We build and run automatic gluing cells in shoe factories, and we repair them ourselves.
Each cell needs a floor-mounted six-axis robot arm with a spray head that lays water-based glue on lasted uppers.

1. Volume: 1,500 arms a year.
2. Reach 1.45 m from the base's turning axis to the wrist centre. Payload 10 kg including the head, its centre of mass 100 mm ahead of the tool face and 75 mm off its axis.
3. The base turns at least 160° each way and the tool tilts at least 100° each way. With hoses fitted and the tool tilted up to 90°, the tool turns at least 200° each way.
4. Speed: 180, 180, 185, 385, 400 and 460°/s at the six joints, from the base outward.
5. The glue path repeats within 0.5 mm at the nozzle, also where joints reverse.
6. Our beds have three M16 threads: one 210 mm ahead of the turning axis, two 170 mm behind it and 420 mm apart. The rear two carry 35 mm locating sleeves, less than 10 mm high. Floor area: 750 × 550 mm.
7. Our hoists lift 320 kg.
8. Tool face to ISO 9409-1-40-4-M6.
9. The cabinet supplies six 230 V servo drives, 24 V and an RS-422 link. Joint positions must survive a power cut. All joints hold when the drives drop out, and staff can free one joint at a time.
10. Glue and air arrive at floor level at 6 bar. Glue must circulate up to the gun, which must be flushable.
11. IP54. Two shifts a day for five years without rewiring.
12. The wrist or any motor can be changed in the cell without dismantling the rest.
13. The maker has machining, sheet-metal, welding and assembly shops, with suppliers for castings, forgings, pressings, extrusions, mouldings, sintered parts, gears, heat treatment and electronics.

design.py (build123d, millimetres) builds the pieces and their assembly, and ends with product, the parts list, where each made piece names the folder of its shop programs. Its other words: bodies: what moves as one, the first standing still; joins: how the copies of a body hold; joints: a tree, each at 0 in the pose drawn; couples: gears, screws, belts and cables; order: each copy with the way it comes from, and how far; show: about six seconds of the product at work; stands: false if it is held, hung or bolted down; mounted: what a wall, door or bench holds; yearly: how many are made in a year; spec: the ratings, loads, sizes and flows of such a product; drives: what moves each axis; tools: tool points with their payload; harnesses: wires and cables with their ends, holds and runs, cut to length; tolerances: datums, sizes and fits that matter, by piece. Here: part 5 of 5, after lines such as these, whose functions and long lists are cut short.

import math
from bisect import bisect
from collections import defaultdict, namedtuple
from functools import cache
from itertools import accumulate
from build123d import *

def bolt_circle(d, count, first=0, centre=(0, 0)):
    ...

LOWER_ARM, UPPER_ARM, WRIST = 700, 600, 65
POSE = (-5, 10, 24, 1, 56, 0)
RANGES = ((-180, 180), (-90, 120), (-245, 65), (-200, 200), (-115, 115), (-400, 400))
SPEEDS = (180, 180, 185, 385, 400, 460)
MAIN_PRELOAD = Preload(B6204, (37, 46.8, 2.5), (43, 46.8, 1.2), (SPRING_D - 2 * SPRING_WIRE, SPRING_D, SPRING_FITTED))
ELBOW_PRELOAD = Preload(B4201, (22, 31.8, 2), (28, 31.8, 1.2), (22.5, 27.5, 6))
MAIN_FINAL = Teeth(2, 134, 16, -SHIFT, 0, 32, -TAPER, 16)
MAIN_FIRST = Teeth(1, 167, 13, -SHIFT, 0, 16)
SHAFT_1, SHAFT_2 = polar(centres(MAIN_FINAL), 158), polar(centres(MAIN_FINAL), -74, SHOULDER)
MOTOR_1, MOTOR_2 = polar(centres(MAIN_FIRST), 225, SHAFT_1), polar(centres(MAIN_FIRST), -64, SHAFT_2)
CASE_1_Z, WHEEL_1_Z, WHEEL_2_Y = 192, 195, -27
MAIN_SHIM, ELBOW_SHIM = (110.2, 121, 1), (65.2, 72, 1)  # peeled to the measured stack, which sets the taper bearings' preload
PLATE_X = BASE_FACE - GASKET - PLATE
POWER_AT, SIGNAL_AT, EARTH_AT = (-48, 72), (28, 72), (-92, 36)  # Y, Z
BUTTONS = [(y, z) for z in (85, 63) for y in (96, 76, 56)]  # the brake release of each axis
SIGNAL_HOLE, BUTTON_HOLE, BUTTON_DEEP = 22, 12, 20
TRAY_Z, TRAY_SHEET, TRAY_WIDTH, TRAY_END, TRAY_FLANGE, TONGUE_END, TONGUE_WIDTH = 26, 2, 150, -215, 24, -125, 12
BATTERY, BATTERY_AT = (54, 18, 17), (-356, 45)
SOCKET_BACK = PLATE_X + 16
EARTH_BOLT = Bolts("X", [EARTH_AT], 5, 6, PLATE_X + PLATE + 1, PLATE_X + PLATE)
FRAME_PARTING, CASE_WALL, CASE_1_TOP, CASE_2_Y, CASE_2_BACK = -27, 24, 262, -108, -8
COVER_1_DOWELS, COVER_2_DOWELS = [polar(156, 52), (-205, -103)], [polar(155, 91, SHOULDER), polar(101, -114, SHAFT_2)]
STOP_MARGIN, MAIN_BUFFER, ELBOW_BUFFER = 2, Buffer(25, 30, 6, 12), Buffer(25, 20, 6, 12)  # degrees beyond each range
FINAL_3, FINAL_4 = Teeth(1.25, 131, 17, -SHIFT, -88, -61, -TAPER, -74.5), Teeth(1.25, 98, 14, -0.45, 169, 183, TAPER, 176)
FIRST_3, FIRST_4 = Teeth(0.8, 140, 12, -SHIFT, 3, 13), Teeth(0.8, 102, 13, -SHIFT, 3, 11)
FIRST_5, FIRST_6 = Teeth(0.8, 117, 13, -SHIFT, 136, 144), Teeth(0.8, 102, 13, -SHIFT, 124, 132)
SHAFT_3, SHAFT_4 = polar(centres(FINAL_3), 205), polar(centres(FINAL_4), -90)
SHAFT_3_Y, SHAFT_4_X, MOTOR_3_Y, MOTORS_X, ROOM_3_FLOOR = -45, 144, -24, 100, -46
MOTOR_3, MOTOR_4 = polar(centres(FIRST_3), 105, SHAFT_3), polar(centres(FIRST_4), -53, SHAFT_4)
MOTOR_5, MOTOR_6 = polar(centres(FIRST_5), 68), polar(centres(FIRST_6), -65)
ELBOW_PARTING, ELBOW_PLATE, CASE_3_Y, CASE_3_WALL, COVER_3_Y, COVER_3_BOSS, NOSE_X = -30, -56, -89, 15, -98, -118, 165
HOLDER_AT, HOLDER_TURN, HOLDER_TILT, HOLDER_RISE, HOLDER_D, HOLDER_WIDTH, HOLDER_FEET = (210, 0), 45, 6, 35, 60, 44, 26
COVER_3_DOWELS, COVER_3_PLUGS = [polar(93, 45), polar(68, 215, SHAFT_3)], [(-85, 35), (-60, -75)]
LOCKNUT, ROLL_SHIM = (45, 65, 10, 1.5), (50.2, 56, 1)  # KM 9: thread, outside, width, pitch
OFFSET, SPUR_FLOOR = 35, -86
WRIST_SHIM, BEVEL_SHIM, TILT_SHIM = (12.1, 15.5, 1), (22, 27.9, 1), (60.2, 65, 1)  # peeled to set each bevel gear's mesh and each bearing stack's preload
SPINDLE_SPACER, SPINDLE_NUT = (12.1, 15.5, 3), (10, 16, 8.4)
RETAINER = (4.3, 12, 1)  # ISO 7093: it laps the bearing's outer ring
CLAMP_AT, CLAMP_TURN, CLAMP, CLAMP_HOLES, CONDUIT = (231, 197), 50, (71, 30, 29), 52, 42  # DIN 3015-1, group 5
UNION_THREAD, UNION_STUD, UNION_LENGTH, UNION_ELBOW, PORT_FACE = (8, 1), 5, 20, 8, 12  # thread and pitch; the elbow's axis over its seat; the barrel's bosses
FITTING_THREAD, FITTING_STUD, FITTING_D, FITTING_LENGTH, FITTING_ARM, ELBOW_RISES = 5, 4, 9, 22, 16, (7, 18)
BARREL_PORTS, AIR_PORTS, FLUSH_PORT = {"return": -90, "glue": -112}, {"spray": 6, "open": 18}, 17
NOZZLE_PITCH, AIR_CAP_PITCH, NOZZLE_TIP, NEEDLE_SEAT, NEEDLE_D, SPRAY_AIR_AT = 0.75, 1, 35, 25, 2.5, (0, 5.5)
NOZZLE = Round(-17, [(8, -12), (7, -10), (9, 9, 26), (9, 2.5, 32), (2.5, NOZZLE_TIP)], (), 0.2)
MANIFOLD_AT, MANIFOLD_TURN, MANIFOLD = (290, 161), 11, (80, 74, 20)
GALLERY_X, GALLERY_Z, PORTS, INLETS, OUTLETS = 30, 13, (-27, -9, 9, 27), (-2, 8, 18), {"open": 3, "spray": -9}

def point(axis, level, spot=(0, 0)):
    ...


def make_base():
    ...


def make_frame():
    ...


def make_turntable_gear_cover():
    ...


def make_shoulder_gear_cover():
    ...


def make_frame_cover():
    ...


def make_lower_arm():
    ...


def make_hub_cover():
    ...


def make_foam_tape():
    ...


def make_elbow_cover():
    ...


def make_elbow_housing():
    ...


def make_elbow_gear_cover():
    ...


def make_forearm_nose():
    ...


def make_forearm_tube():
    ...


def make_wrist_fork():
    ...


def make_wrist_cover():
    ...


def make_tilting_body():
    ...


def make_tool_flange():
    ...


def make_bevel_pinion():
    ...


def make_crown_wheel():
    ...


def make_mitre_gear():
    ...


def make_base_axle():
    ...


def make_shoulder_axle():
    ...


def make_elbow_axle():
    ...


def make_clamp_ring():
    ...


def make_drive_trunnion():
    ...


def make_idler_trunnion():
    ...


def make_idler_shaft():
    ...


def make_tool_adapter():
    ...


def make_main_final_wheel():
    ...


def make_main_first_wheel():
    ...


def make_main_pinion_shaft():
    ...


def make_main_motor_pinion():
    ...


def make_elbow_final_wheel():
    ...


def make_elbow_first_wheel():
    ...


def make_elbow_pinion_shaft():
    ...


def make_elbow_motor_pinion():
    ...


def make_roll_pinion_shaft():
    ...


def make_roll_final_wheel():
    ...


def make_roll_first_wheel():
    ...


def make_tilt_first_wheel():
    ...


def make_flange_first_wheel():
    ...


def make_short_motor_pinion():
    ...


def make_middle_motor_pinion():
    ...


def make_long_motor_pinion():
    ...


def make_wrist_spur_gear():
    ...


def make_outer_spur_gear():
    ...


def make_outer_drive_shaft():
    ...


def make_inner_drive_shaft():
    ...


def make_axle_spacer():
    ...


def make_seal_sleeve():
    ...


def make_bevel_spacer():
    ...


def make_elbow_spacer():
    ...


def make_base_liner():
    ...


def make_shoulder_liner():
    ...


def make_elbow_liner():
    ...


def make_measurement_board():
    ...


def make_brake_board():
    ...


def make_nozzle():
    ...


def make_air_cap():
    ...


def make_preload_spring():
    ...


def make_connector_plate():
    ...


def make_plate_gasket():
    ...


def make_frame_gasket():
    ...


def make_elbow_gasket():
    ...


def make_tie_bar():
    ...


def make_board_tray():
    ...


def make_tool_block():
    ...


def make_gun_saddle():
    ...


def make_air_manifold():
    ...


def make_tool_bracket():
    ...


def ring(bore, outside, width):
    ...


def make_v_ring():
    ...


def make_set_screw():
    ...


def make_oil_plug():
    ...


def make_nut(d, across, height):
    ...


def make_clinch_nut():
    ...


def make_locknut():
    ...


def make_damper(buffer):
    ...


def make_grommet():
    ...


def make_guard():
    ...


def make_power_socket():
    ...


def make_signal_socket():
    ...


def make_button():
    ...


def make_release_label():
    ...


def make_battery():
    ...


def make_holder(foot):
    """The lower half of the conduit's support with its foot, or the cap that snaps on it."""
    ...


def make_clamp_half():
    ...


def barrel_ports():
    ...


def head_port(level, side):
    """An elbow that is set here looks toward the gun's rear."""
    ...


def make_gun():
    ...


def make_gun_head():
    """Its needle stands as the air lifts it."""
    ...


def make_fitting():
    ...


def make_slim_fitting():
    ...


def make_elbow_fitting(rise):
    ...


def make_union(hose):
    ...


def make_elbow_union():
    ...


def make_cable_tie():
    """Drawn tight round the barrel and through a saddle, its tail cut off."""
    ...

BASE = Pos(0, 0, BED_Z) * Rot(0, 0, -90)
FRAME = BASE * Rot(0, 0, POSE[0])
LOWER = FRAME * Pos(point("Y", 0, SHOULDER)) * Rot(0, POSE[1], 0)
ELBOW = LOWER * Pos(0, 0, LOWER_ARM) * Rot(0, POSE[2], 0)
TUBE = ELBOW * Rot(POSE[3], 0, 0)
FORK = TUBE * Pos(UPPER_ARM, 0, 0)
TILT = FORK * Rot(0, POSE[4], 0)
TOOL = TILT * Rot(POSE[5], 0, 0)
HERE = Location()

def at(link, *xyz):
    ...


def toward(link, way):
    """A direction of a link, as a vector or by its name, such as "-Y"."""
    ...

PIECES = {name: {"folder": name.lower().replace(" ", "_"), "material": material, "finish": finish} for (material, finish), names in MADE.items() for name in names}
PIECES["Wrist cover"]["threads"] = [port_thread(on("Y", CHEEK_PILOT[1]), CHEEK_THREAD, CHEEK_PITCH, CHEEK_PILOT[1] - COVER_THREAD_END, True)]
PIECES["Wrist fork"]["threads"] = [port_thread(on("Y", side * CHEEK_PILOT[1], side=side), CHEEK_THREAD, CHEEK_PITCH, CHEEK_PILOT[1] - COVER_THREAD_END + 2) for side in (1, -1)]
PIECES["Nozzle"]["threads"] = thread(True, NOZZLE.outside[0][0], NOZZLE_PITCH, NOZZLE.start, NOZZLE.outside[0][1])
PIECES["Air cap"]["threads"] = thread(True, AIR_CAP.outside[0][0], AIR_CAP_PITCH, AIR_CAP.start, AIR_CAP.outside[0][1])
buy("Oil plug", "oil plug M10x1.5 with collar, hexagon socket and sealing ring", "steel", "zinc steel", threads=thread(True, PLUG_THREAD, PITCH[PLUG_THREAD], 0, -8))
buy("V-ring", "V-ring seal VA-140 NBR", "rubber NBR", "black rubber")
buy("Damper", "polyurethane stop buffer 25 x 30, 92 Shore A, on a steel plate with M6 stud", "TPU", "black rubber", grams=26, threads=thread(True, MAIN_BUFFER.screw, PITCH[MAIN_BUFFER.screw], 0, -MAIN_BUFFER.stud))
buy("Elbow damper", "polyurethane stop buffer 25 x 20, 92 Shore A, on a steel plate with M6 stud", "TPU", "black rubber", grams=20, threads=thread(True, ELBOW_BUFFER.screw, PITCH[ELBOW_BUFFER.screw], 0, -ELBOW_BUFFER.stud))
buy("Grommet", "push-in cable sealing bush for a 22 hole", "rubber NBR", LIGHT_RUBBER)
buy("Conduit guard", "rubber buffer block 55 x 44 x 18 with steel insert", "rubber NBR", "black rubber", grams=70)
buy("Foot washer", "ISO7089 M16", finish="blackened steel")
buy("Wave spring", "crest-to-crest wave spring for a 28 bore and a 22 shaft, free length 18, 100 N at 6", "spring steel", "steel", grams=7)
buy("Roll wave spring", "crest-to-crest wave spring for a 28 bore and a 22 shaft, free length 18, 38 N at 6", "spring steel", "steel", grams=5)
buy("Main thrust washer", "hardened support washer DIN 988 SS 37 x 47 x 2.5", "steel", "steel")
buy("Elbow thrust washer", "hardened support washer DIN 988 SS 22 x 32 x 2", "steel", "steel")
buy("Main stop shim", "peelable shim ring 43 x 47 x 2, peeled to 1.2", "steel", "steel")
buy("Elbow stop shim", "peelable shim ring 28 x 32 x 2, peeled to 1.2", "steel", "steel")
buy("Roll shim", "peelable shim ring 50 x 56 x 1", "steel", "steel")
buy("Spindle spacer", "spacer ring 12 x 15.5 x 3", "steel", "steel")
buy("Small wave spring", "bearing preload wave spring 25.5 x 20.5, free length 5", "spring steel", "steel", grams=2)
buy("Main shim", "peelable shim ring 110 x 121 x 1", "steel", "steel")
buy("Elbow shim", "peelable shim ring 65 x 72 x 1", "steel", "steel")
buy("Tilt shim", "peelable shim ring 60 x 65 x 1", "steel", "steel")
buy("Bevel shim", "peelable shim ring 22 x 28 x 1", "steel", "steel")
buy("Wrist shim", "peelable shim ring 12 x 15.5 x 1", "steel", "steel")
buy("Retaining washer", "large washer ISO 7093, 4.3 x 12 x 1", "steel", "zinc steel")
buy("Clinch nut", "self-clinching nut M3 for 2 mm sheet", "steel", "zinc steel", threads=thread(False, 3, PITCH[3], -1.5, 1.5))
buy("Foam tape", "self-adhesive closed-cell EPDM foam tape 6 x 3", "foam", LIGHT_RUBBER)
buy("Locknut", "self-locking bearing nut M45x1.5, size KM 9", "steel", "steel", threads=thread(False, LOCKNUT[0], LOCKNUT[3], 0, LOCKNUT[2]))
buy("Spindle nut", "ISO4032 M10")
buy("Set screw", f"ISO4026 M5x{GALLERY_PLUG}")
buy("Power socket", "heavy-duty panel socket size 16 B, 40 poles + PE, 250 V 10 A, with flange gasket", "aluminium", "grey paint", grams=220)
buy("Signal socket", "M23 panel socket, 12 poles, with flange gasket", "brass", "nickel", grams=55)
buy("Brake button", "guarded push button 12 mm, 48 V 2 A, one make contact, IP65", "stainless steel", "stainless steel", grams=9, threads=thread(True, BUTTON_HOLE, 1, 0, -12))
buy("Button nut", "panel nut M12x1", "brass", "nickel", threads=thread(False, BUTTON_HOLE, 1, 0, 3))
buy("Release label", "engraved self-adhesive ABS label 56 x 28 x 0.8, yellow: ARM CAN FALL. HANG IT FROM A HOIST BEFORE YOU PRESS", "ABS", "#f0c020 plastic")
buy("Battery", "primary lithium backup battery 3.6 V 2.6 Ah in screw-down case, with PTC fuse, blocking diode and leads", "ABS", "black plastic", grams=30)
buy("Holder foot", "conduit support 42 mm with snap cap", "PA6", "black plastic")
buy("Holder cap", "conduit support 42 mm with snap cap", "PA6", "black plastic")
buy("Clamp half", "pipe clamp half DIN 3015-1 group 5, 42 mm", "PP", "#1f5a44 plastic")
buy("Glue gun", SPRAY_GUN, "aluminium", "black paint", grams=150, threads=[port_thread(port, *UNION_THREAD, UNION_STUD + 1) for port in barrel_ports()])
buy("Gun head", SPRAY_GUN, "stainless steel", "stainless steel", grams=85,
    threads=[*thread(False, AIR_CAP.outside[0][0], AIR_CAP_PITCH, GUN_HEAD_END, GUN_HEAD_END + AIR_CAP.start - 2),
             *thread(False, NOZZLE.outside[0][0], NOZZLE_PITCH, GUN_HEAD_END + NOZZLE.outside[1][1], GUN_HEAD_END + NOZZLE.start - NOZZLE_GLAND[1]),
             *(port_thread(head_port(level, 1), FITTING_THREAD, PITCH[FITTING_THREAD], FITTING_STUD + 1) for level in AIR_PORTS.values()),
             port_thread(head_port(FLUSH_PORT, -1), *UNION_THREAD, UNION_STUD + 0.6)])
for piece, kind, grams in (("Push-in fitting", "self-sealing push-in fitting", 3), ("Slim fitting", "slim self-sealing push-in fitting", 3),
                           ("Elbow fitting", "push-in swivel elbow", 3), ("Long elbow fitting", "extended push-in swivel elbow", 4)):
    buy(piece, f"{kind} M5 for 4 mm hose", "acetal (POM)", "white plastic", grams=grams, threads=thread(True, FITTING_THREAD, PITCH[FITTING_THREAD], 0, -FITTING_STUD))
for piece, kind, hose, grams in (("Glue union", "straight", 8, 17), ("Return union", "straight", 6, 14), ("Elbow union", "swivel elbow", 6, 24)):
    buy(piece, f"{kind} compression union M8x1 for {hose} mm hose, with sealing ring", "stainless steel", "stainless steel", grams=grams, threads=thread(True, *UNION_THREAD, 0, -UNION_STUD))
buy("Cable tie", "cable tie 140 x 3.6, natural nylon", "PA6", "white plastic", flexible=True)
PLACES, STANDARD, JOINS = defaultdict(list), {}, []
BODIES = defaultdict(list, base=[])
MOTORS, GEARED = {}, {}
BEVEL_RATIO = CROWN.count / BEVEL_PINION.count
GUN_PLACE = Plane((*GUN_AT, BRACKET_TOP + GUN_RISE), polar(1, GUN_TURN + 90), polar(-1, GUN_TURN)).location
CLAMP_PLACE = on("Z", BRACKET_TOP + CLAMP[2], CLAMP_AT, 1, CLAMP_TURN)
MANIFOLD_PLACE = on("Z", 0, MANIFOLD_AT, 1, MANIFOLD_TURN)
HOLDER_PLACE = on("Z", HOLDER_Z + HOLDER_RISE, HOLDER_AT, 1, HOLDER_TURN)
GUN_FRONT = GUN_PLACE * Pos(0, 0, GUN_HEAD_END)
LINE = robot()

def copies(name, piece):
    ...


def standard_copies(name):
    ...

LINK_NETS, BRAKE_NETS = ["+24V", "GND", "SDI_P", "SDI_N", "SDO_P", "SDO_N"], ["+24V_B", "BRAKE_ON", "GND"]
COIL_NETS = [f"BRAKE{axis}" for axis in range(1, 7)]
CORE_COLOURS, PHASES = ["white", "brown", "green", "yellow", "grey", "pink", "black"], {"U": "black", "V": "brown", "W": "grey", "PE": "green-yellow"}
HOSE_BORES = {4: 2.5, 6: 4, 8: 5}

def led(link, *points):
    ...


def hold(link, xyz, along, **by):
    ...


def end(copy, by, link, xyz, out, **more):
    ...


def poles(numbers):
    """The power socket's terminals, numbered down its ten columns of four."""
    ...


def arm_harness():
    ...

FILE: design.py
def short_lead(name, first, second, length, wires):
    """wires: net, pin at each end, size and colour, amps."""
    return {"name": name, "after": "Battery-1", "ends": {"a": first, "b": second}, "runs": [{"via": ["a", length, "b"], **({"cover": "twisted"} if len(wires) > 1 else {})}],
            "wires": [[net, f"a.{a}", f"b.{b}", *more] for net, a, b, *more in wires]}


def release_leads():
    """A pair of wires from each release button to the brake board."""
    ends, runs, wires = {"board": {"board": "Brake board-1", "ref": "J2"}}, [{"via": ["fan", 85, "board"], "cover": "ties"}], []
    for n, (spot, net, length) in enumerate(zip(BUTTONS, COIL_NETS, (65, 52, 48, 68, 58, 55)), 1):
        ends[f"button{n}"] = end(f"Brake button-{n}", "solder", BASE, (PLATE_X + BUTTON_DEEP, *spot), "+X", row=toward(BASE, "+Z"), pitch=4)
        runs.append([f"button{n}", length, "fan"])
        wires += [[net, f"board.{n}", f"button{n}.1", "AWG22 violet", 0.5], ["FUSED", f"board.{n + 6}", f"button{n}.2", "AWG22 red", 0.5]]
    return {"name": "Brake release", "after": "Battery-1", "ends": ends, "holds": {"fan": hold(BASE, (-340, 58, 80), "-Y")}, "runs": runs, "wires": wires}


def base_leads():
    signal = {str(n): at(BASE, point("X", SOCKET_BACK, spot)) for n, spot in enumerate(bolt_circle(12, 6, 0, SIGNAL_AT), 1)}
    return [short_lead("Link", end("Signal socket-1", "solder", BASE, (SOCKET_BACK, *SIGNAL_AT), "+X", pins=signal), {"board": "Measurement board-1", "ref": "J1"}, 110,
                       [(net, n, n, f"AWG24 {colour}", 0.1) for n, (net, colour) in enumerate(zip(LINK_NETS, CORE_COLOURS), 1)]),
            short_lead("Brake supply", poles((33, 34, 35)), {"board": "Brake board-1", "ref": "J1"}, 64,
                       [(net, 32 + n, n, f"AWG20 {colour}", 2.3) for n, (net, colour) in enumerate(zip(BRAKE_NETS, ("red", "orange", "blue")), 1)]),
            release_leads(),
            short_lead("Battery", end("Battery-1", "lead", BASE, (BATTERY_AT[0] + 15, BATTERY_AT[1], TRAY_Z + TRAY_SHEET + BATTERY[2]), "+Z", row=toward(BASE, "+Y"), pitch=3),
                       {"board": "Measurement board-1", "ref": "J2"}, 60, [("BAT", 1, 1, "AWG26 red", 0.01), ("GND", 2, 2, "AWG26 black", 0.01)]),
            short_lead("Earth", poles((40,)), end("Cap screw M5x6-1", "ring M5", BASE, (EARTH_BOLT.face, *EARTH_AT), "+Z", row=toward(BASE, "+X")), 55, [("PE", 40, 1, "1.5 mm2 green-yellow")])]


def hose(kind, d, first, second):
    return {"kind": f"{kind} PU hose {d}x{HOSE_BORES[d]}", "d": d, "from": first, "to": second}


def dress_pack():
    """Glue and air come up from the floor in a corrugated conduit, over the forearm, to the head."""
    gun, clamp, manifold = TOOL * GUN_PLACE, TOOL * CLAMP_PLACE, TOOL * MANIFOLD_PLACE
    back, feed, rear = (gun * port for port in barrel_ports())
    ends = {"supply": {"by": "open", "at": at(BASE, -380, -305, CONDUIT / 2 + 1), "out": toward(BASE, (-1, 0, 0.4))},
            **{name: end(f"{name.title()} union-1", "fitting", port, (0, 0, UNION_LENGTH), "+Z") for name, port in (("glue", feed), ("return", back))},
            **{name: end(f"Elbow union-{n}", "fitting", port, (UNION_LENGTH, 0, UNION_ELBOW), "+X") for n, name, port in ((1, "close", rear), (2, "flush", gun * head_port(FLUSH_PORT, -1)))},
            **{name: end(f"Slim fitting-{n}", "fitting", manifold, (x, MANIFOLD[1] / 2 + FITTING_LENGTH, GALLERY_Z), "+Y") for n, (name, x) in enumerate(zip(OUTLETS, INLETS), 1)}}
    holds = {"support": hold(ELBOW * HOLDER_PLACE * Rot(HOLDER_TILT, 0, 0), (0, 0, 0), "-Y", by="Holder cap-1"),
             "clamp": hold(clamp, (0, 0, 0), (-0.13, -1, -0.55), by="Clamp half-2"),
             "fan": hold(TOOL, (174, 50, 51), (-1, 0.15, 0.1)), "fork": hold(TOOL, (68, 150, 66), "+Y"), "tail": hold(TOOL, (130, 229, 48), (1, 0.2, -0.2))}
    rising = led(BASE, (-560, -220, 330), (-560, 100, 430), (-300, 400, 560), (20, 380, 800), (260, 120, 930), (400, 90, 1110))  # its slack lies behind the frame
    falling = led(BASE, (595, -140, 1100), (700, -65, 1025), (790, 90, 965), (890, -120, 815), (1115, -10, 700), (1085, 175, 800), (920, 240, 745))
    coil = [["clamp", 192, *led(TOOL, (244, 159, 58), (246, 118, 51), (219, 68, 49)), "fan"], ["fan", 161, *led(TOOL, (131, 60, 58), (83, 97, 64)), "fork"],
            ["fork", 114, *led(TOOL, (86, 205, 56)), "tail"]]
    loops = [["fan", 320, *led(TOOL, (135, 52, 55), (76, 56, 60), (38, 118, 72), (58, 180, 84)), "glue"], ["fan", 165, *led(TOOL, (143, 66, 55), (108, 104, 64), (114, 148, 76)), "return"],
             ["fork", 88, *led(TOOL, (78, 180, 74)), "close"], ["tail", 180, *led(TOOL, (162, 218, 48), (186, 167, 58), (212, 128, 76)), "flush"],
             ["tail", 205, *led(TOOL, (175, 252, 32), (218, 279, 24), (256, 262, 15)), "open"], ["tail", 178, *led(TOOL, (185, 241, 30), (231, 248, 20), (272, 246, 14)), "spray"]]
    # The front loop bows forward and the rear one backward, by as much as the axes' ranges take up
    runs = [{"via": ["supply", 2400, *rising, "support", 1280, *falling, "clamp"], "cover": "conduit 31"}, *({"via": via, "cover": "white ties"} for via in coil), *loops]
    hoses = {"glue": ("white", 8), "return": ("grey", 6), "close": ("clear", 6), "flush": ("clear", 6), "open": ("clear", 4), "spray": ("clear", 4)}
    return {"name": "Dress pack", "ends": ends, "holds": holds, "runs": runs, "cables": [hose(kind, d, "supply", name) for name, (kind, d) in hoses.items()]}


def gun_feeds():
    """Two short hoses lead from the manifold, behind the bracket and through its window, to the gun's head."""
    ways = {"open": ("Slim fitting-4", "Long elbow fitting-1", 220, [(196, 142, 12), (172, 112, 8), (171, 86, 16), (171, 84, 42), (168, 96, 66), (178, 90, 80)]),
            "spray": ("Slim fitting-5", "Elbow fitting-1", 195, [(204, 128, 11), (187, 104, 8), (181, 84, 17), (180, 86, 42), (174, 106, 60), (182, 106, 78)])}
    feeds = []
    for (air, level), rise in zip(AIR_PORTS.items(), ELBOW_RISES):
        outlet, elbow, length, points = ways[air]
        ends = {"outlet": end(outlet, "fitting", TOOL * MANIFOLD_PLACE, (-MANIFOLD[0] / 2 - FITTING_LENGTH, OUTLETS[air], GALLERY_Z), "-X"),
                "gun": end(elbow, "fitting", TOOL * GUN_PLACE * head_port(level, 1), (FITTING_ARM, 0, rise), "+X")}
        feeds.append({"name": f"Gun {air}", "ends": ends, "runs": [["outlet", length, *led(TOOL, *points), "gun"]], "cables": [hose("clear", 4, "outlet", "gun")]})
    return feeds


HARNESSES = [*base_leads(), arm_harness(), dress_pack(), *gun_feeds()]


if __name__ == "__main__":
    assembly = Compound(children=[
        *copies("Base", make_base()),  # Base
        *copies("Frame", make_frame()),  # Frame
        *copies("Preload spring", make_preload_spring()),  # Preload spring
        *copies("Main pinion shaft", make_main_pinion_shaft()),  # Main pinion shaft
        *copies("Main first wheel", make_main_first_wheel()),  # Main first wheel
        *copies("Base axle", make_base_axle()),  # Base axle
        *copies("Main final wheel", make_main_final_wheel()),  # Main final wheel
        *copies("Axle spacer", make_axle_spacer()),  # Axle spacer
        *copies("Turntable gear cover", make_turntable_gear_cover()),  # Turntable gear cover
        *copies("Main motor pinion", make_main_motor_pinion()),  # Main motor pinion
        *copies("Shoulder axle", make_shoulder_axle()),  # Shoulder axle
        *copies("Shoulder gear cover", make_shoulder_gear_cover()),  # Shoulder gear cover
        *copies("Tie bar", make_tie_bar()),  # Tie bar
        *copies("Lower arm", make_lower_arm()),  # Lower arm
        *copies("Elbow housing", make_elbow_housing()),  # Elbow housing
        *copies("Elbow pinion shaft", make_elbow_pinion_shaft()),  # Elbow pinion shaft
        *copies("Elbow motor pinion", make_elbow_motor_pinion()),  # Elbow motor pinion
        *copies("Roll pinion shaft", make_roll_pinion_shaft()),  # Roll pinion shaft
        *copies("Elbow first wheel", make_elbow_first_wheel()),  # Elbow first wheel
        *copies("Elbow axle", make_elbow_axle()),  # Elbow axle
        *copies("Elbow final wheel", make_elbow_final_wheel()),  # Elbow final wheel
        *copies("Elbow gear cover", make_elbow_gear_cover()),  # Elbow gear cover
        *copies("Forearm nose", make_forearm_nose()),  # Forearm nose
        *copies("Forearm tube", make_forearm_tube()),  # Forearm tube
        *copies("Seal sleeve", make_seal_sleeve()),  # Seal sleeve
        *copies("Roll first wheel", make_roll_first_wheel()),  # Roll first wheel
        *copies("Roll final wheel", make_roll_final_wheel()),  # Roll final wheel
        *copies("Outer drive shaft", make_outer_drive_shaft()),  # Outer drive shaft
        *copies("Tilt first wheel", make_tilt_first_wheel()),  # Tilt first wheel
        *copies("Outer spur gear", make_outer_spur_gear()),  # Outer spur gear
        *copies("Inner drive shaft", make_inner_drive_shaft()),  # Inner drive shaft
        *copies("Flange first wheel", make_flange_first_wheel()),  # Flange first wheel
        *copies("Wrist spur gear", make_wrist_spur_gear()),  # Wrist spur gear
        *copies("Tilting body", make_tilting_body()),  # Tilting body
        *copies("Mitre gear", make_mitre_gear()),  # Mitre gear
        *copies("Tool flange", make_tool_flange()),  # Tool flange
        *copies("Elbow spacer", make_elbow_spacer()),  # Elbow spacer
        *copies("Clamp ring", make_clamp_ring()),  # Clamp ring
        *copies("Base liner", make_base_liner()),  # Base liner
        *copies("Shoulder liner", make_shoulder_liner()),  # Shoulder liner
        *copies("Elbow liner", make_elbow_liner()),  # Elbow liner
        *copies("Idler trunnion", make_idler_trunnion()),  # Idler trunnion
        *copies("Idler shaft", make_idler_shaft()),  # Idler shaft
        *copies("Crown wheel", make_crown_wheel()),  # Crown wheel
        *copies("Wrist fork", make_wrist_fork()),  # Wrist fork
        *copies("Bevel pinion", make_bevel_pinion()),  # Bevel pinion
        *copies("Bevel spacer", make_bevel_spacer()),  # Bevel spacer
        *copies("Drive trunnion", make_drive_trunnion()),  # Drive trunnion
        *copies("Wrist cover", make_wrist_cover()),  # Wrist cover
        *copies("Long motor pinion", make_long_motor_pinion()),  # Long motor pinion
        *copies("Middle motor pinion", make_middle_motor_pinion()),  # Middle motor pinion
        *copies("Short motor pinion", make_short_motor_pinion()),  # Short motor pinion
        *copies("Board tray", make_board_tray()),  # Board tray
        *copies("Connector plate", make_connector_plate()),  # Connector plate
        *copies("Plate gasket", make_plate_gasket()),  # Plate gasket
        *copies("Measurement board", make_measurement_board()),  # Measurement board
        *copies("Brake board", make_brake_board()),  # Brake board
        *copies("Hub cover", make_hub_cover()),  # Hub cover
        *copies("Elbow gasket", make_elbow_gasket()),  # Elbow gasket
        *copies("Elbow cover", make_elbow_cover()),  # Elbow cover
        *copies("Frame gasket", make_frame_gasket()),  # Frame gasket
        *copies("Frame cover", make_frame_cover()),  # Frame cover
        *copies("Tool adapter", make_tool_adapter()),  # Tool adapter
        *copies("Tool block", make_tool_block()),  # Tool block
        *copies("Tool bracket", make_tool_bracket()),  # Tool bracket
        *copies("Gun saddle", make_gun_saddle()),  # Gun saddle
        *copies("Nozzle", make_nozzle()),  # Nozzle
        *copies("Air cap", make_air_cap()),  # Air cap
        *copies("Air manifold", make_air_manifold()),  # Air manifold
        *copies("Main shim", ring(*MAIN_SHIM)),  # Main shim
        *copies("Oil plug", make_oil_plug()),  # Oil plug
        *copies("V-ring", make_v_ring()),  # V-ring
        *copies("Damper", make_damper(MAIN_BUFFER)),  # Damper
        *copies("Elbow damper", make_damper(ELBOW_BUFFER)),  # Elbow damper
        *copies("Grommet", make_grommet()),  # Grommet
        *copies("Conduit guard", make_guard()),  # Conduit guard
        *copies("Wave spring", ring(*ELBOW_PRELOAD.spring)),  # Wave spring
        *copies("Roll wave spring", ring(*ELBOW_PRELOAD.spring)),  # Roll wave spring
        *copies("Main thrust washer", ring(*MAIN_PRELOAD.washer)),  # Main thrust washer
        *copies("Elbow thrust washer", ring(*ELBOW_PRELOAD.washer)),  # Elbow thrust washer
        *copies("Main stop shim", ring(*MAIN_PRELOAD.shim)),  # Main stop shim
        *copies("Elbow stop shim", ring(*ELBOW_PRELOAD.shim)),  # Elbow stop shim
        *copies("Roll shim", ring(*ROLL_SHIM)),  # Roll shim
        *copies("Spindle spacer", ring(*SPINDLE_SPACER)),  # Spindle spacer
        *copies("Elbow shim", ring(*ELBOW_SHIM)),  # Elbow shim
        *copies("Tilt shim", ring(*TILT_SHIM)),  # Tilt shim
        *copies("Wrist shim", ring(*WRIST_SHIM)),  # Wrist shim
        *copies("Bevel shim", ring(*BEVEL_SHIM)),  # Bevel shim
        *copies("Small wave spring", ring(20.5, 25.5, 3)),  # Small wave spring
        *copies("Locknut", make_locknut()),  # Locknut
        *copies("Spindle nut", make_nut(*SPINDLE_NUT)),  # Spindle nut
        *copies("Retaining washer", ring(*RETAINER)),  # Retaining washer
        *copies("Clinch nut", make_clinch_nut()),  # Clinch nut
        *copies("Brake button", make_button()),  # Brake button
        *copies("Button nut", make_nut(BUTTON_HOLE, 14, 3)),  # Button nut
        *copies("Release label", make_release_label()),  # Release label
        *copies("Power socket", make_power_socket()),  # Power socket
        *copies("Signal socket", make_signal_socket()),  # Signal socket
        *copies("Battery", make_battery()),  # Battery
        *copies("Foam tape", make_foam_tape()),  # Foam tape
        *copies("Holder foot", make_holder(True)),  # Holder foot
        *copies("Holder cap", make_holder(False)),  # Holder cap
        *copies("Foot washer", ring(17, 30, 3)),  # Foot washer
        *copies("Glue gun", make_gun()),  # Glue gun
        *copies("Gun head", make_gun_head()),  # Gun head
        *copies("Cable tie", make_cable_tie()),  # Cable tie
        *copies("Glue union", make_union(8)),  # Glue union
        *copies("Return union", make_union(6)),  # Return union
        *copies("Elbow union", make_elbow_union()),  # Elbow union
        *copies("Elbow fitting", make_elbow_fitting(ELBOW_RISES[0])),  # Elbow fitting
        *copies("Long elbow fitting", make_elbow_fitting(ELBOW_RISES[1])),  # Long elbow fitting
        *copies("Slim fitting", make_slim_fitting()),  # Slim fitting
        *copies("Set screw", make_set_screw()),  # Set screw
        *copies("Push-in fitting", make_fitting()),  # Push-in fitting
        *copies("Clamp half", make_clamp_half()),  # Clamp half
        *standard_copies("Bearing 608 inner ring"),  # Bearing 608 inner ring
        *standard_copies("Bearing 608 outer ring"),  # Bearing 608 outer ring
        *standard_copies("Bearing 629 inner ring"),  # Bearing 629 inner ring
        *standard_copies("Bearing 629 outer ring"),  # Bearing 629 outer ring
        *standard_copies("Bearing 3001 inner ring"),  # Bearing 3001 inner ring
        *standard_copies("Bearing 3001 outer ring"),  # Bearing 3001 outer ring
        *standard_copies("Bearing 4201 inner ring"),  # Bearing 4201 inner ring
        *standard_copies("Bearing 4201 outer ring"),  # Bearing 4201 outer ring
        *standard_copies("Bearing 6000 inner ring"),  # Bearing 6000 inner ring
        *standard_copies("Bearing 6000 outer ring"),  # Bearing 6000 outer ring
        *standard_copies("Bearing 6001 inner ring"),  # Bearing 6001 inner ring
        *standard_copies("Bearing 6001 outer ring"),  # Bearing 6001 outer ring
        *standard_copies("Bearing 06008 inner ring"),  # Bearing 06008 inner ring
        *standard_copies("Bearing 06008 outer ring"),  # Bearing 06008 outer ring
        *standard_copies("Bearing 6204 inner ring"),  # Bearing 6204 inner ring
        *standard_copies("Bearing 6204 outer ring"),  # Bearing 6204 outer ring
        *standard_copies("Bearing 6301 inner ring"),  # Bearing 6301 inner ring
        *standard_copies("Bearing 6301 outer ring"),  # Bearing 6301 outer ring
        *standard_copies("Bearing 6802 inner ring"),  # Bearing 6802 inner ring
        *standard_copies("Bearing 6802 outer ring"),  # Bearing 6802 outer ring
        *standard_copies("Bearing 6804 inner ring"),  # Bearing 6804 inner ring
        *standard_copies("Bearing 6804 outer ring"),  # Bearing 6804 outer ring
        *standard_copies("Bearing 6901 inner ring"),  # Bearing 6901 inner ring
        *standard_copies("Bearing 6901 outer ring"),  # Bearing 6901 outer ring
        *standard_copies("Bearing 32913 inner ring"),  # Bearing 32913 inner ring
        *standard_copies("Bearing 32913 outer ring"),  # Bearing 32913 outer ring
        *standard_copies("Bearing 32922 inner ring"),  # Bearing 32922 inner ring
        *standard_copies("Bearing 32922 outer ring"),  # Bearing 32922 outer ring
        *standard_copies("Bearing 32928 inner ring"),  # Bearing 32928 inner ring
        *standard_copies("Bearing 32928 outer ring"),  # Bearing 32928 outer ring
        *standard_copies("Bearing 71910 inner ring"),  # Bearing 71910 inner ring
        *standard_copies("Bearing 71910 outer ring"),  # Bearing 71910 outer ring
        *standard_copies("Bearing 71914 inner ring"),  # Bearing 71914 inner ring
        *standard_copies("Bearing 71914 outer ring"),  # Bearing 71914 outer ring
        *standard_copies("Bearing NA4901 inner ring"),  # Bearing NA4901 inner ring
        *standard_copies("Bearing NA4901 outer ring"),  # Bearing NA4901 outer ring
        *standard_copies("Bearing NU204 inner ring"),  # Bearing NU204 inner ring
        *standard_copies("Bearing NU204 outer ring"),  # Bearing NU204 outer ring
        *standard_copies("Button screw M4x8"),  # Button screw M4x8
        *standard_copies("Button screw M4x10"),  # Button screw M4x10
        *standard_copies("Cap screw M3x6"),  # Cap screw M3x6
        *standard_copies("Cap screw M3x8"),  # Cap screw M3x8
        *standard_copies("Cap screw M4x6"),  # Cap screw M4x6
        *standard_copies("Cap screw M4x8"),  # Cap screw M4x8
        *standard_copies("Cap screw M4x12"),  # Cap screw M4x12
        *standard_copies("Cap screw M4x16"),  # Cap screw M4x16
        *standard_copies("Cap screw M4x20"),  # Cap screw M4x20
        *standard_copies("Cap screw M4x75"),  # Cap screw M4x75
        *standard_copies("Cap screw M5x6"),  # Cap screw M5x6
        *standard_copies("Cap screw M5x8"),  # Cap screw M5x8
        *standard_copies("Cap screw M5x12"),  # Cap screw M5x12
        *standard_copies("Cap screw M5x16"),  # Cap screw M5x16
        *standard_copies("Cap screw M5x20"),  # Cap screw M5x20
        *standard_copies("Cap screw M6x16"),  # Cap screw M6x16
        *standard_copies("Cap screw M6x20"),  # Cap screw M6x20
        *standard_copies("Cap screw M6x70"),  # Cap screw M6x70
        *standard_copies("Cap screw M6x90"),  # Cap screw M6x90
        *standard_copies("Cap screw M8x20"),  # Cap screw M8x20
        *standard_copies("Cap screw M8x25"),  # Cap screw M8x25
        *standard_copies("Cap screw M8x35"),  # Cap screw M8x35
        *standard_copies("Cap screw M10x35"),  # Cap screw M10x35
        *standard_copies("Cap screw M12x35"),  # Cap screw M12x35
        *standard_copies("Cap screw M16x60"),  # Cap screw M16x60
        *standard_copies("Dowel 6x16"),  # Dowel 6x16
        *standard_copies("Dowel 8x20"),  # Dowel 8x20
        *standard_copies("Diamond pin 8x20"),  # Diamond pin 8x20
        *standard_copies("Diamond pin 6x16"),  # Diamond pin 6x16
        *standard_copies("Elbow motor brake"),  # Elbow motor brake
        *standard_copies("Elbow motor resolver"),  # Elbow motor resolver
        *standard_copies("Elbow motor rotor"),  # Elbow motor rotor
        *standard_copies("Elbow motor stator"),  # Elbow motor stator
        *standard_copies("Hard washer M8"),  # Hard washer M8
        *standard_copies("Hard washer M10"),  # Hard washer M10
        *standard_copies("Key 3x3x8"),  # Key 3x3x8
        *standard_copies("Key 4x4x12"),  # Key 4x4x12
        *standard_copies("Key 5x5x10"),  # Key 5x5x10
        *standard_copies("Key 6x6x18"),  # Key 6x6x18
        *standard_copies("Key 14x9x14"),  # Key 14x9x14
        *standard_copies("Key 18x11x20"),  # Key 18x11x20
        *standard_copies("Key 32x18x24"),  # Key 32x18x24
        *standard_copies("Lip seal 10x14x3"),  # Lip seal 10x14x3
        *standard_copies("Lip seal 17x24x3"),  # Lip seal 17x24x3
        *standard_copies("Lip seal 20x32x6"),  # Lip seal 20x32x6
        *standard_copies("Lip seal 60x72x6"),  # Lip seal 60x72x6
        *standard_copies("Lip seal 80x100x7"),  # Lip seal 80x100x7
        *standard_copies("Lip seal 110x130x12"),  # Lip seal 110x130x12
        *standard_copies("Lip seal 140x170x12"),  # Lip seal 140x170x12
        *standard_copies("Main motor brake"),  # Main motor brake
        *standard_copies("Main motor resolver"),  # Main motor resolver
        *standard_copies("Main motor rotor"),  # Main motor rotor
        *standard_copies("Main motor stator"),  # Main motor stator
        *standard_copies("O-ring 5x1.5"),  # O-ring 5x1.5
        *standard_copies("O-ring 52x1.5"),  # O-ring 52x1.5
        *standard_copies("O-ring 46x2"),  # O-ring 46x2
        *standard_copies("O-ring 66x2"),  # O-ring 66x2
        *standard_copies("O-ring 76x2"),  # O-ring 76x2
        *standard_copies("Sealing cap 24x4"),  # Sealing cap 24x4
        *standard_copies("Sealing cap 62x7"),  # Sealing cap 62x7
        *standard_copies("Sealing cap 140x8"),  # Sealing cap 140x8
        *standard_copies("Spring pin 3x12"),  # Spring pin 3x12
        *standard_copies("Spring pin 3x20"),  # Spring pin 3x20
        *standard_copies("Spring pin 4x12"),  # Spring pin 4x12
        *standard_copies("Spring pin 4x45"),  # Spring pin 4x45
        *standard_copies("Standoff"),  # Standoff
        *standard_copies("Wrist motor brake"),  # Wrist motor brake
        *standard_copies("Wrist motor resolver"),  # Wrist motor resolver
        *standard_copies("Wrist motor rotor"),  # Wrist motor rotor
        *standard_copies("Wrist motor stator"),  # Wrist motor stator
    ])


# ================================================================ Joints, gearing and drives
def hinge(name, carrier, body, link, axis, level=0, spot=(0, 0), **more):
    return {"name": name, "type": "hinge", "on": carrier, "moves": body, "at": at(link, point(axis, level, spot)), "axis": toward(link, "+" + axis), **more}


def couple(follows, drive, ratio, follower, driver):
    return {"follows": follows, "drive": drive, "ratio": ratio, "between": [follower, driver]}


LINKS = ["base", "frame", "lower arm", "elbow", "forearm", "tilt", "flange"]
AXES = [(FRAME, "Z", 230), (LOWER, "Y", -60), (ELBOW, "Y", -70), (TUBE, "X", 210), (TILT, "Y", 0), (TOOL, "X", 0)]
joints = [hinge(f"axis {k + 1}", LINKS[k], LINKS[k + 1], *AXES[k], range=[end - POSE[k] for end in RANGES[k]]) for k in range(6)]
couples = []

for number, carrier, link, axis, level, shaft_spot, motor_spot, final, first, wheel in (
        (1, "frame", FRAME, "Z", 236, SHAFT_1, MOTOR_1, MAIN_FINAL, MAIN_FIRST, GEARED["axle 1"].wheel),
        (2, "frame", FRAME, "Y", -68, SHAFT_2, MOTOR_2, MAIN_FINAL, MAIN_FIRST, GEARED["axle 2"].wheel),
        (3, "elbow", ELBOW, "Y", -58, SHAFT_3, MOTOR_3, FINAL_3, FIRST_3, "Elbow final wheel-1"),
        (4, "elbow", ELBOW, "X", 154, SHAFT_4, MOTOR_4, FINAL_4, FIRST_4, "Roll final wheel-1")):
    shaft, rotor, walks = f"shaft {number}", f"rotor {number}", carrier == LINKS[number]  # on axes 1 and 3 the pinion walks round a standing wheel
    joints += [hinge(shaft, carrier, shaft, link, axis, level, shaft_spot), hinge(rotor, carrier, rotor, link, axis, level, motor_spot)]
    couples += [couple(shaft, f"axis {number}", (1 if walks else -1) * final.count / final.mate, GEARED[shaft].shaft, wheel),
                couple(rotor, shaft, -first.count / first.mate, MOTORS[number][4], GEARED[shaft].wheel)]
# With the glue head on, axis 6 turns 225 each way at any roll and at a tilt of up to 100. For more, the wrist is straightened first:
# tilted past 106 the gun's tail meets the forearm, and wound on further the conduit kinks. The cell's program must keep to this.
joints[5]["after"] = {"axis 4": -POSE[3], "axis 5": -POSE[4]}
joints += [hinge("idler", "tilt", "idler", TILT, "Y", 29),
           hinge("bevel 5", "forearm", "bevel 5", FORK, "X", -67, (-OFFSET, 0)), hinge("bevel 6", "forearm", "bevel 6", FORK, "X", -67, (OFFSET, 0)),
           hinge("outer shaft", "forearm", "outer shaft", TUBE, "X", 320), hinge("inner shaft", "forearm", "inner shaft", TUBE, "X", 320),
           hinge("rotor 5", "elbow", "rotor 5", ELBOW, "X", MOTORS_X, MOTOR_5), hinge("rotor 6", "elbow", "rotor 6", ELBOW, "X", MOTORS_X, MOTOR_6)]
couples += [couple("bevel 5", "axis 5", -BEVEL_RATIO, "Bevel pinion-1", "Crown wheel-2"),
            couple("outer shaft", "bevel 5", -1, "Outer spur gear-1", "Wrist spur gear-2"),
            couple("rotor 5", "outer shaft", -FIRST_5.count / FIRST_5.mate, MOTORS[5][4], "Tilt first wheel-1"),
            couple("idler", "axis 6", 1, "Mitre gear-2", "Mitre gear-1"),
            couple("bevel 6", "idler", BEVEL_RATIO, "Bevel pinion-2", "Crown wheel-1"),
            couple("inner shaft", "bevel 6", -1, "Wrist spur gear-1", "Wrist spur gear-3"),
            couple("rotor 6", "inner shaft", -FIRST_6.count / FIRST_6.mate, MOTORS[6][4], "Flange first wheel-1")]
TORQUES = [(560, 1500), (560, 1500), (200, 500), (50, 130), (35, 70), (12, 20)]  # rated and peak, N m
FOUNDATION_BOLTS = [f"Cap screw M16x60-{n}" for n in (1, 2, 3)]
DOWEL_POSITION = 0.05  # the dowels set each gear cover's bearing seats in line with those of its housing
DOWELLED = [(("Frame", "Turntable gear cover"), "Z", CASE_1_Z, COVER_1_DOWELS, 8), (("Frame", "Shoulder gear cover"), "Y", CASE_2_Y, COVER_2_DOWELS, 8),
            (("Elbow housing", "Elbow gear cover"), "Y", CASE_3_Y, COVER_3_DOWELS, 6)]
TOLERANCES = defaultdict(lambda: {"features": []})
for pair, axis, face, spots, d in DOWELLED:
    for piece, depth in zip(pair, (4, -4)):
        TOLERANCES[piece]["features"] += [{"at": at(HERE, *point(axis, face + depth, spot)), "d": d, "position": DOWEL_POSITION} for spot in spots]
CARRIED = {5: {"with": "axis 4"}, 6: {"with": "axis 5"}}  # motor 6 turns with axis 4 as well

product = {
    "name": "Six-axis industrial robot arm with glue head",
    "yearly": 1500,
    "pieces": PIECES,
    "bodies": dict(BODIES),
    "joins": JOINS,
    "joints": joints,
    "couples": couples,
    "drives": [{"joint": f"axis {n}", "by": list(MOTORS[n][2:4]), "rated": rated, "peak": peak, "speed": speed, "brake": True, **CARRIED.get(n, {})}
               for n, ((rated, peak), speed) in enumerate(zip(TORQUES, SPEEDS), 1)],
    "tools": [{"on": "Tool flange-1", "at": at(TOOL, WRIST, 0, 0), "payload_kg": 10}],
    "harnesses": HARNESSES,
    "tolerances": dict(TOLERANCES),
    "order": LINE.steps,
    "stands": False,
    "mounted": ["Base-1", *FOUNDATION_BOLTS],
    "show": [{"move": {"axis 1": -25, "axis 2": 16, "axis 3": -4, "axis 5": -14, "axis 6": 30}, "seconds": 1.2},
             {"move": {"axis 1": -20, "axis 2": 30, "axis 3": -22, "axis 4": 25, "axis 5": -26, "axis 6": -20}, "seconds": 1.2},
             {"move": {"axis 1": 5, "axis 2": 2, "axis 3": -10, "axis 4": 0, "axis 5": -116, "axis 6": 0}, "seconds": 1.4},
             {"move": {"axis 1": 34, "axis 2": 26, "axis 3": -16, "axis 4": -25, "axis 5": -20, "axis 6": 35}, "seconds": 1.4},
             {"move": {f"axis {n}": 0 for n in range(1, 7)}, "seconds": 1.2}],
    "spec": {"grams": 277000,
             "mates": [["Tool flange-1", "PCD 40"]], "ip": 54,
             "flows": [{"of": "glue", "bar": 6, "in": at(TOOL * GUN_FRONT, 1.9, 0, NOZZLE.start + 1), "out": at(TOOL * GUN_FRONT, 0, 0, NOZZLE_TIP - 1), "bore": 1},
                       {"of": "air", "bar": 6, "in": at(TOOL * GUN_FRONT, *SPRAY_AIR_AT, NOZZLE.start), "out": at(TOOL * GUN_FRONT, 1.6, 0, NOZZLE_TIP - 1), "bore": 0.5},
                       *({"of": "air", "bar": 6, "in": at(TOOL * MANIFOLD_PLACE, x, MANIFOLD[1] / 2, GALLERY_Z), "out": at(TOOL * MANIFOLD_PLACE, -MANIFOLD[0] / 2, y, GALLERY_Z), "bore": 2}
                         for x, y in zip(INLETS, OUTLETS.values()))]},
}
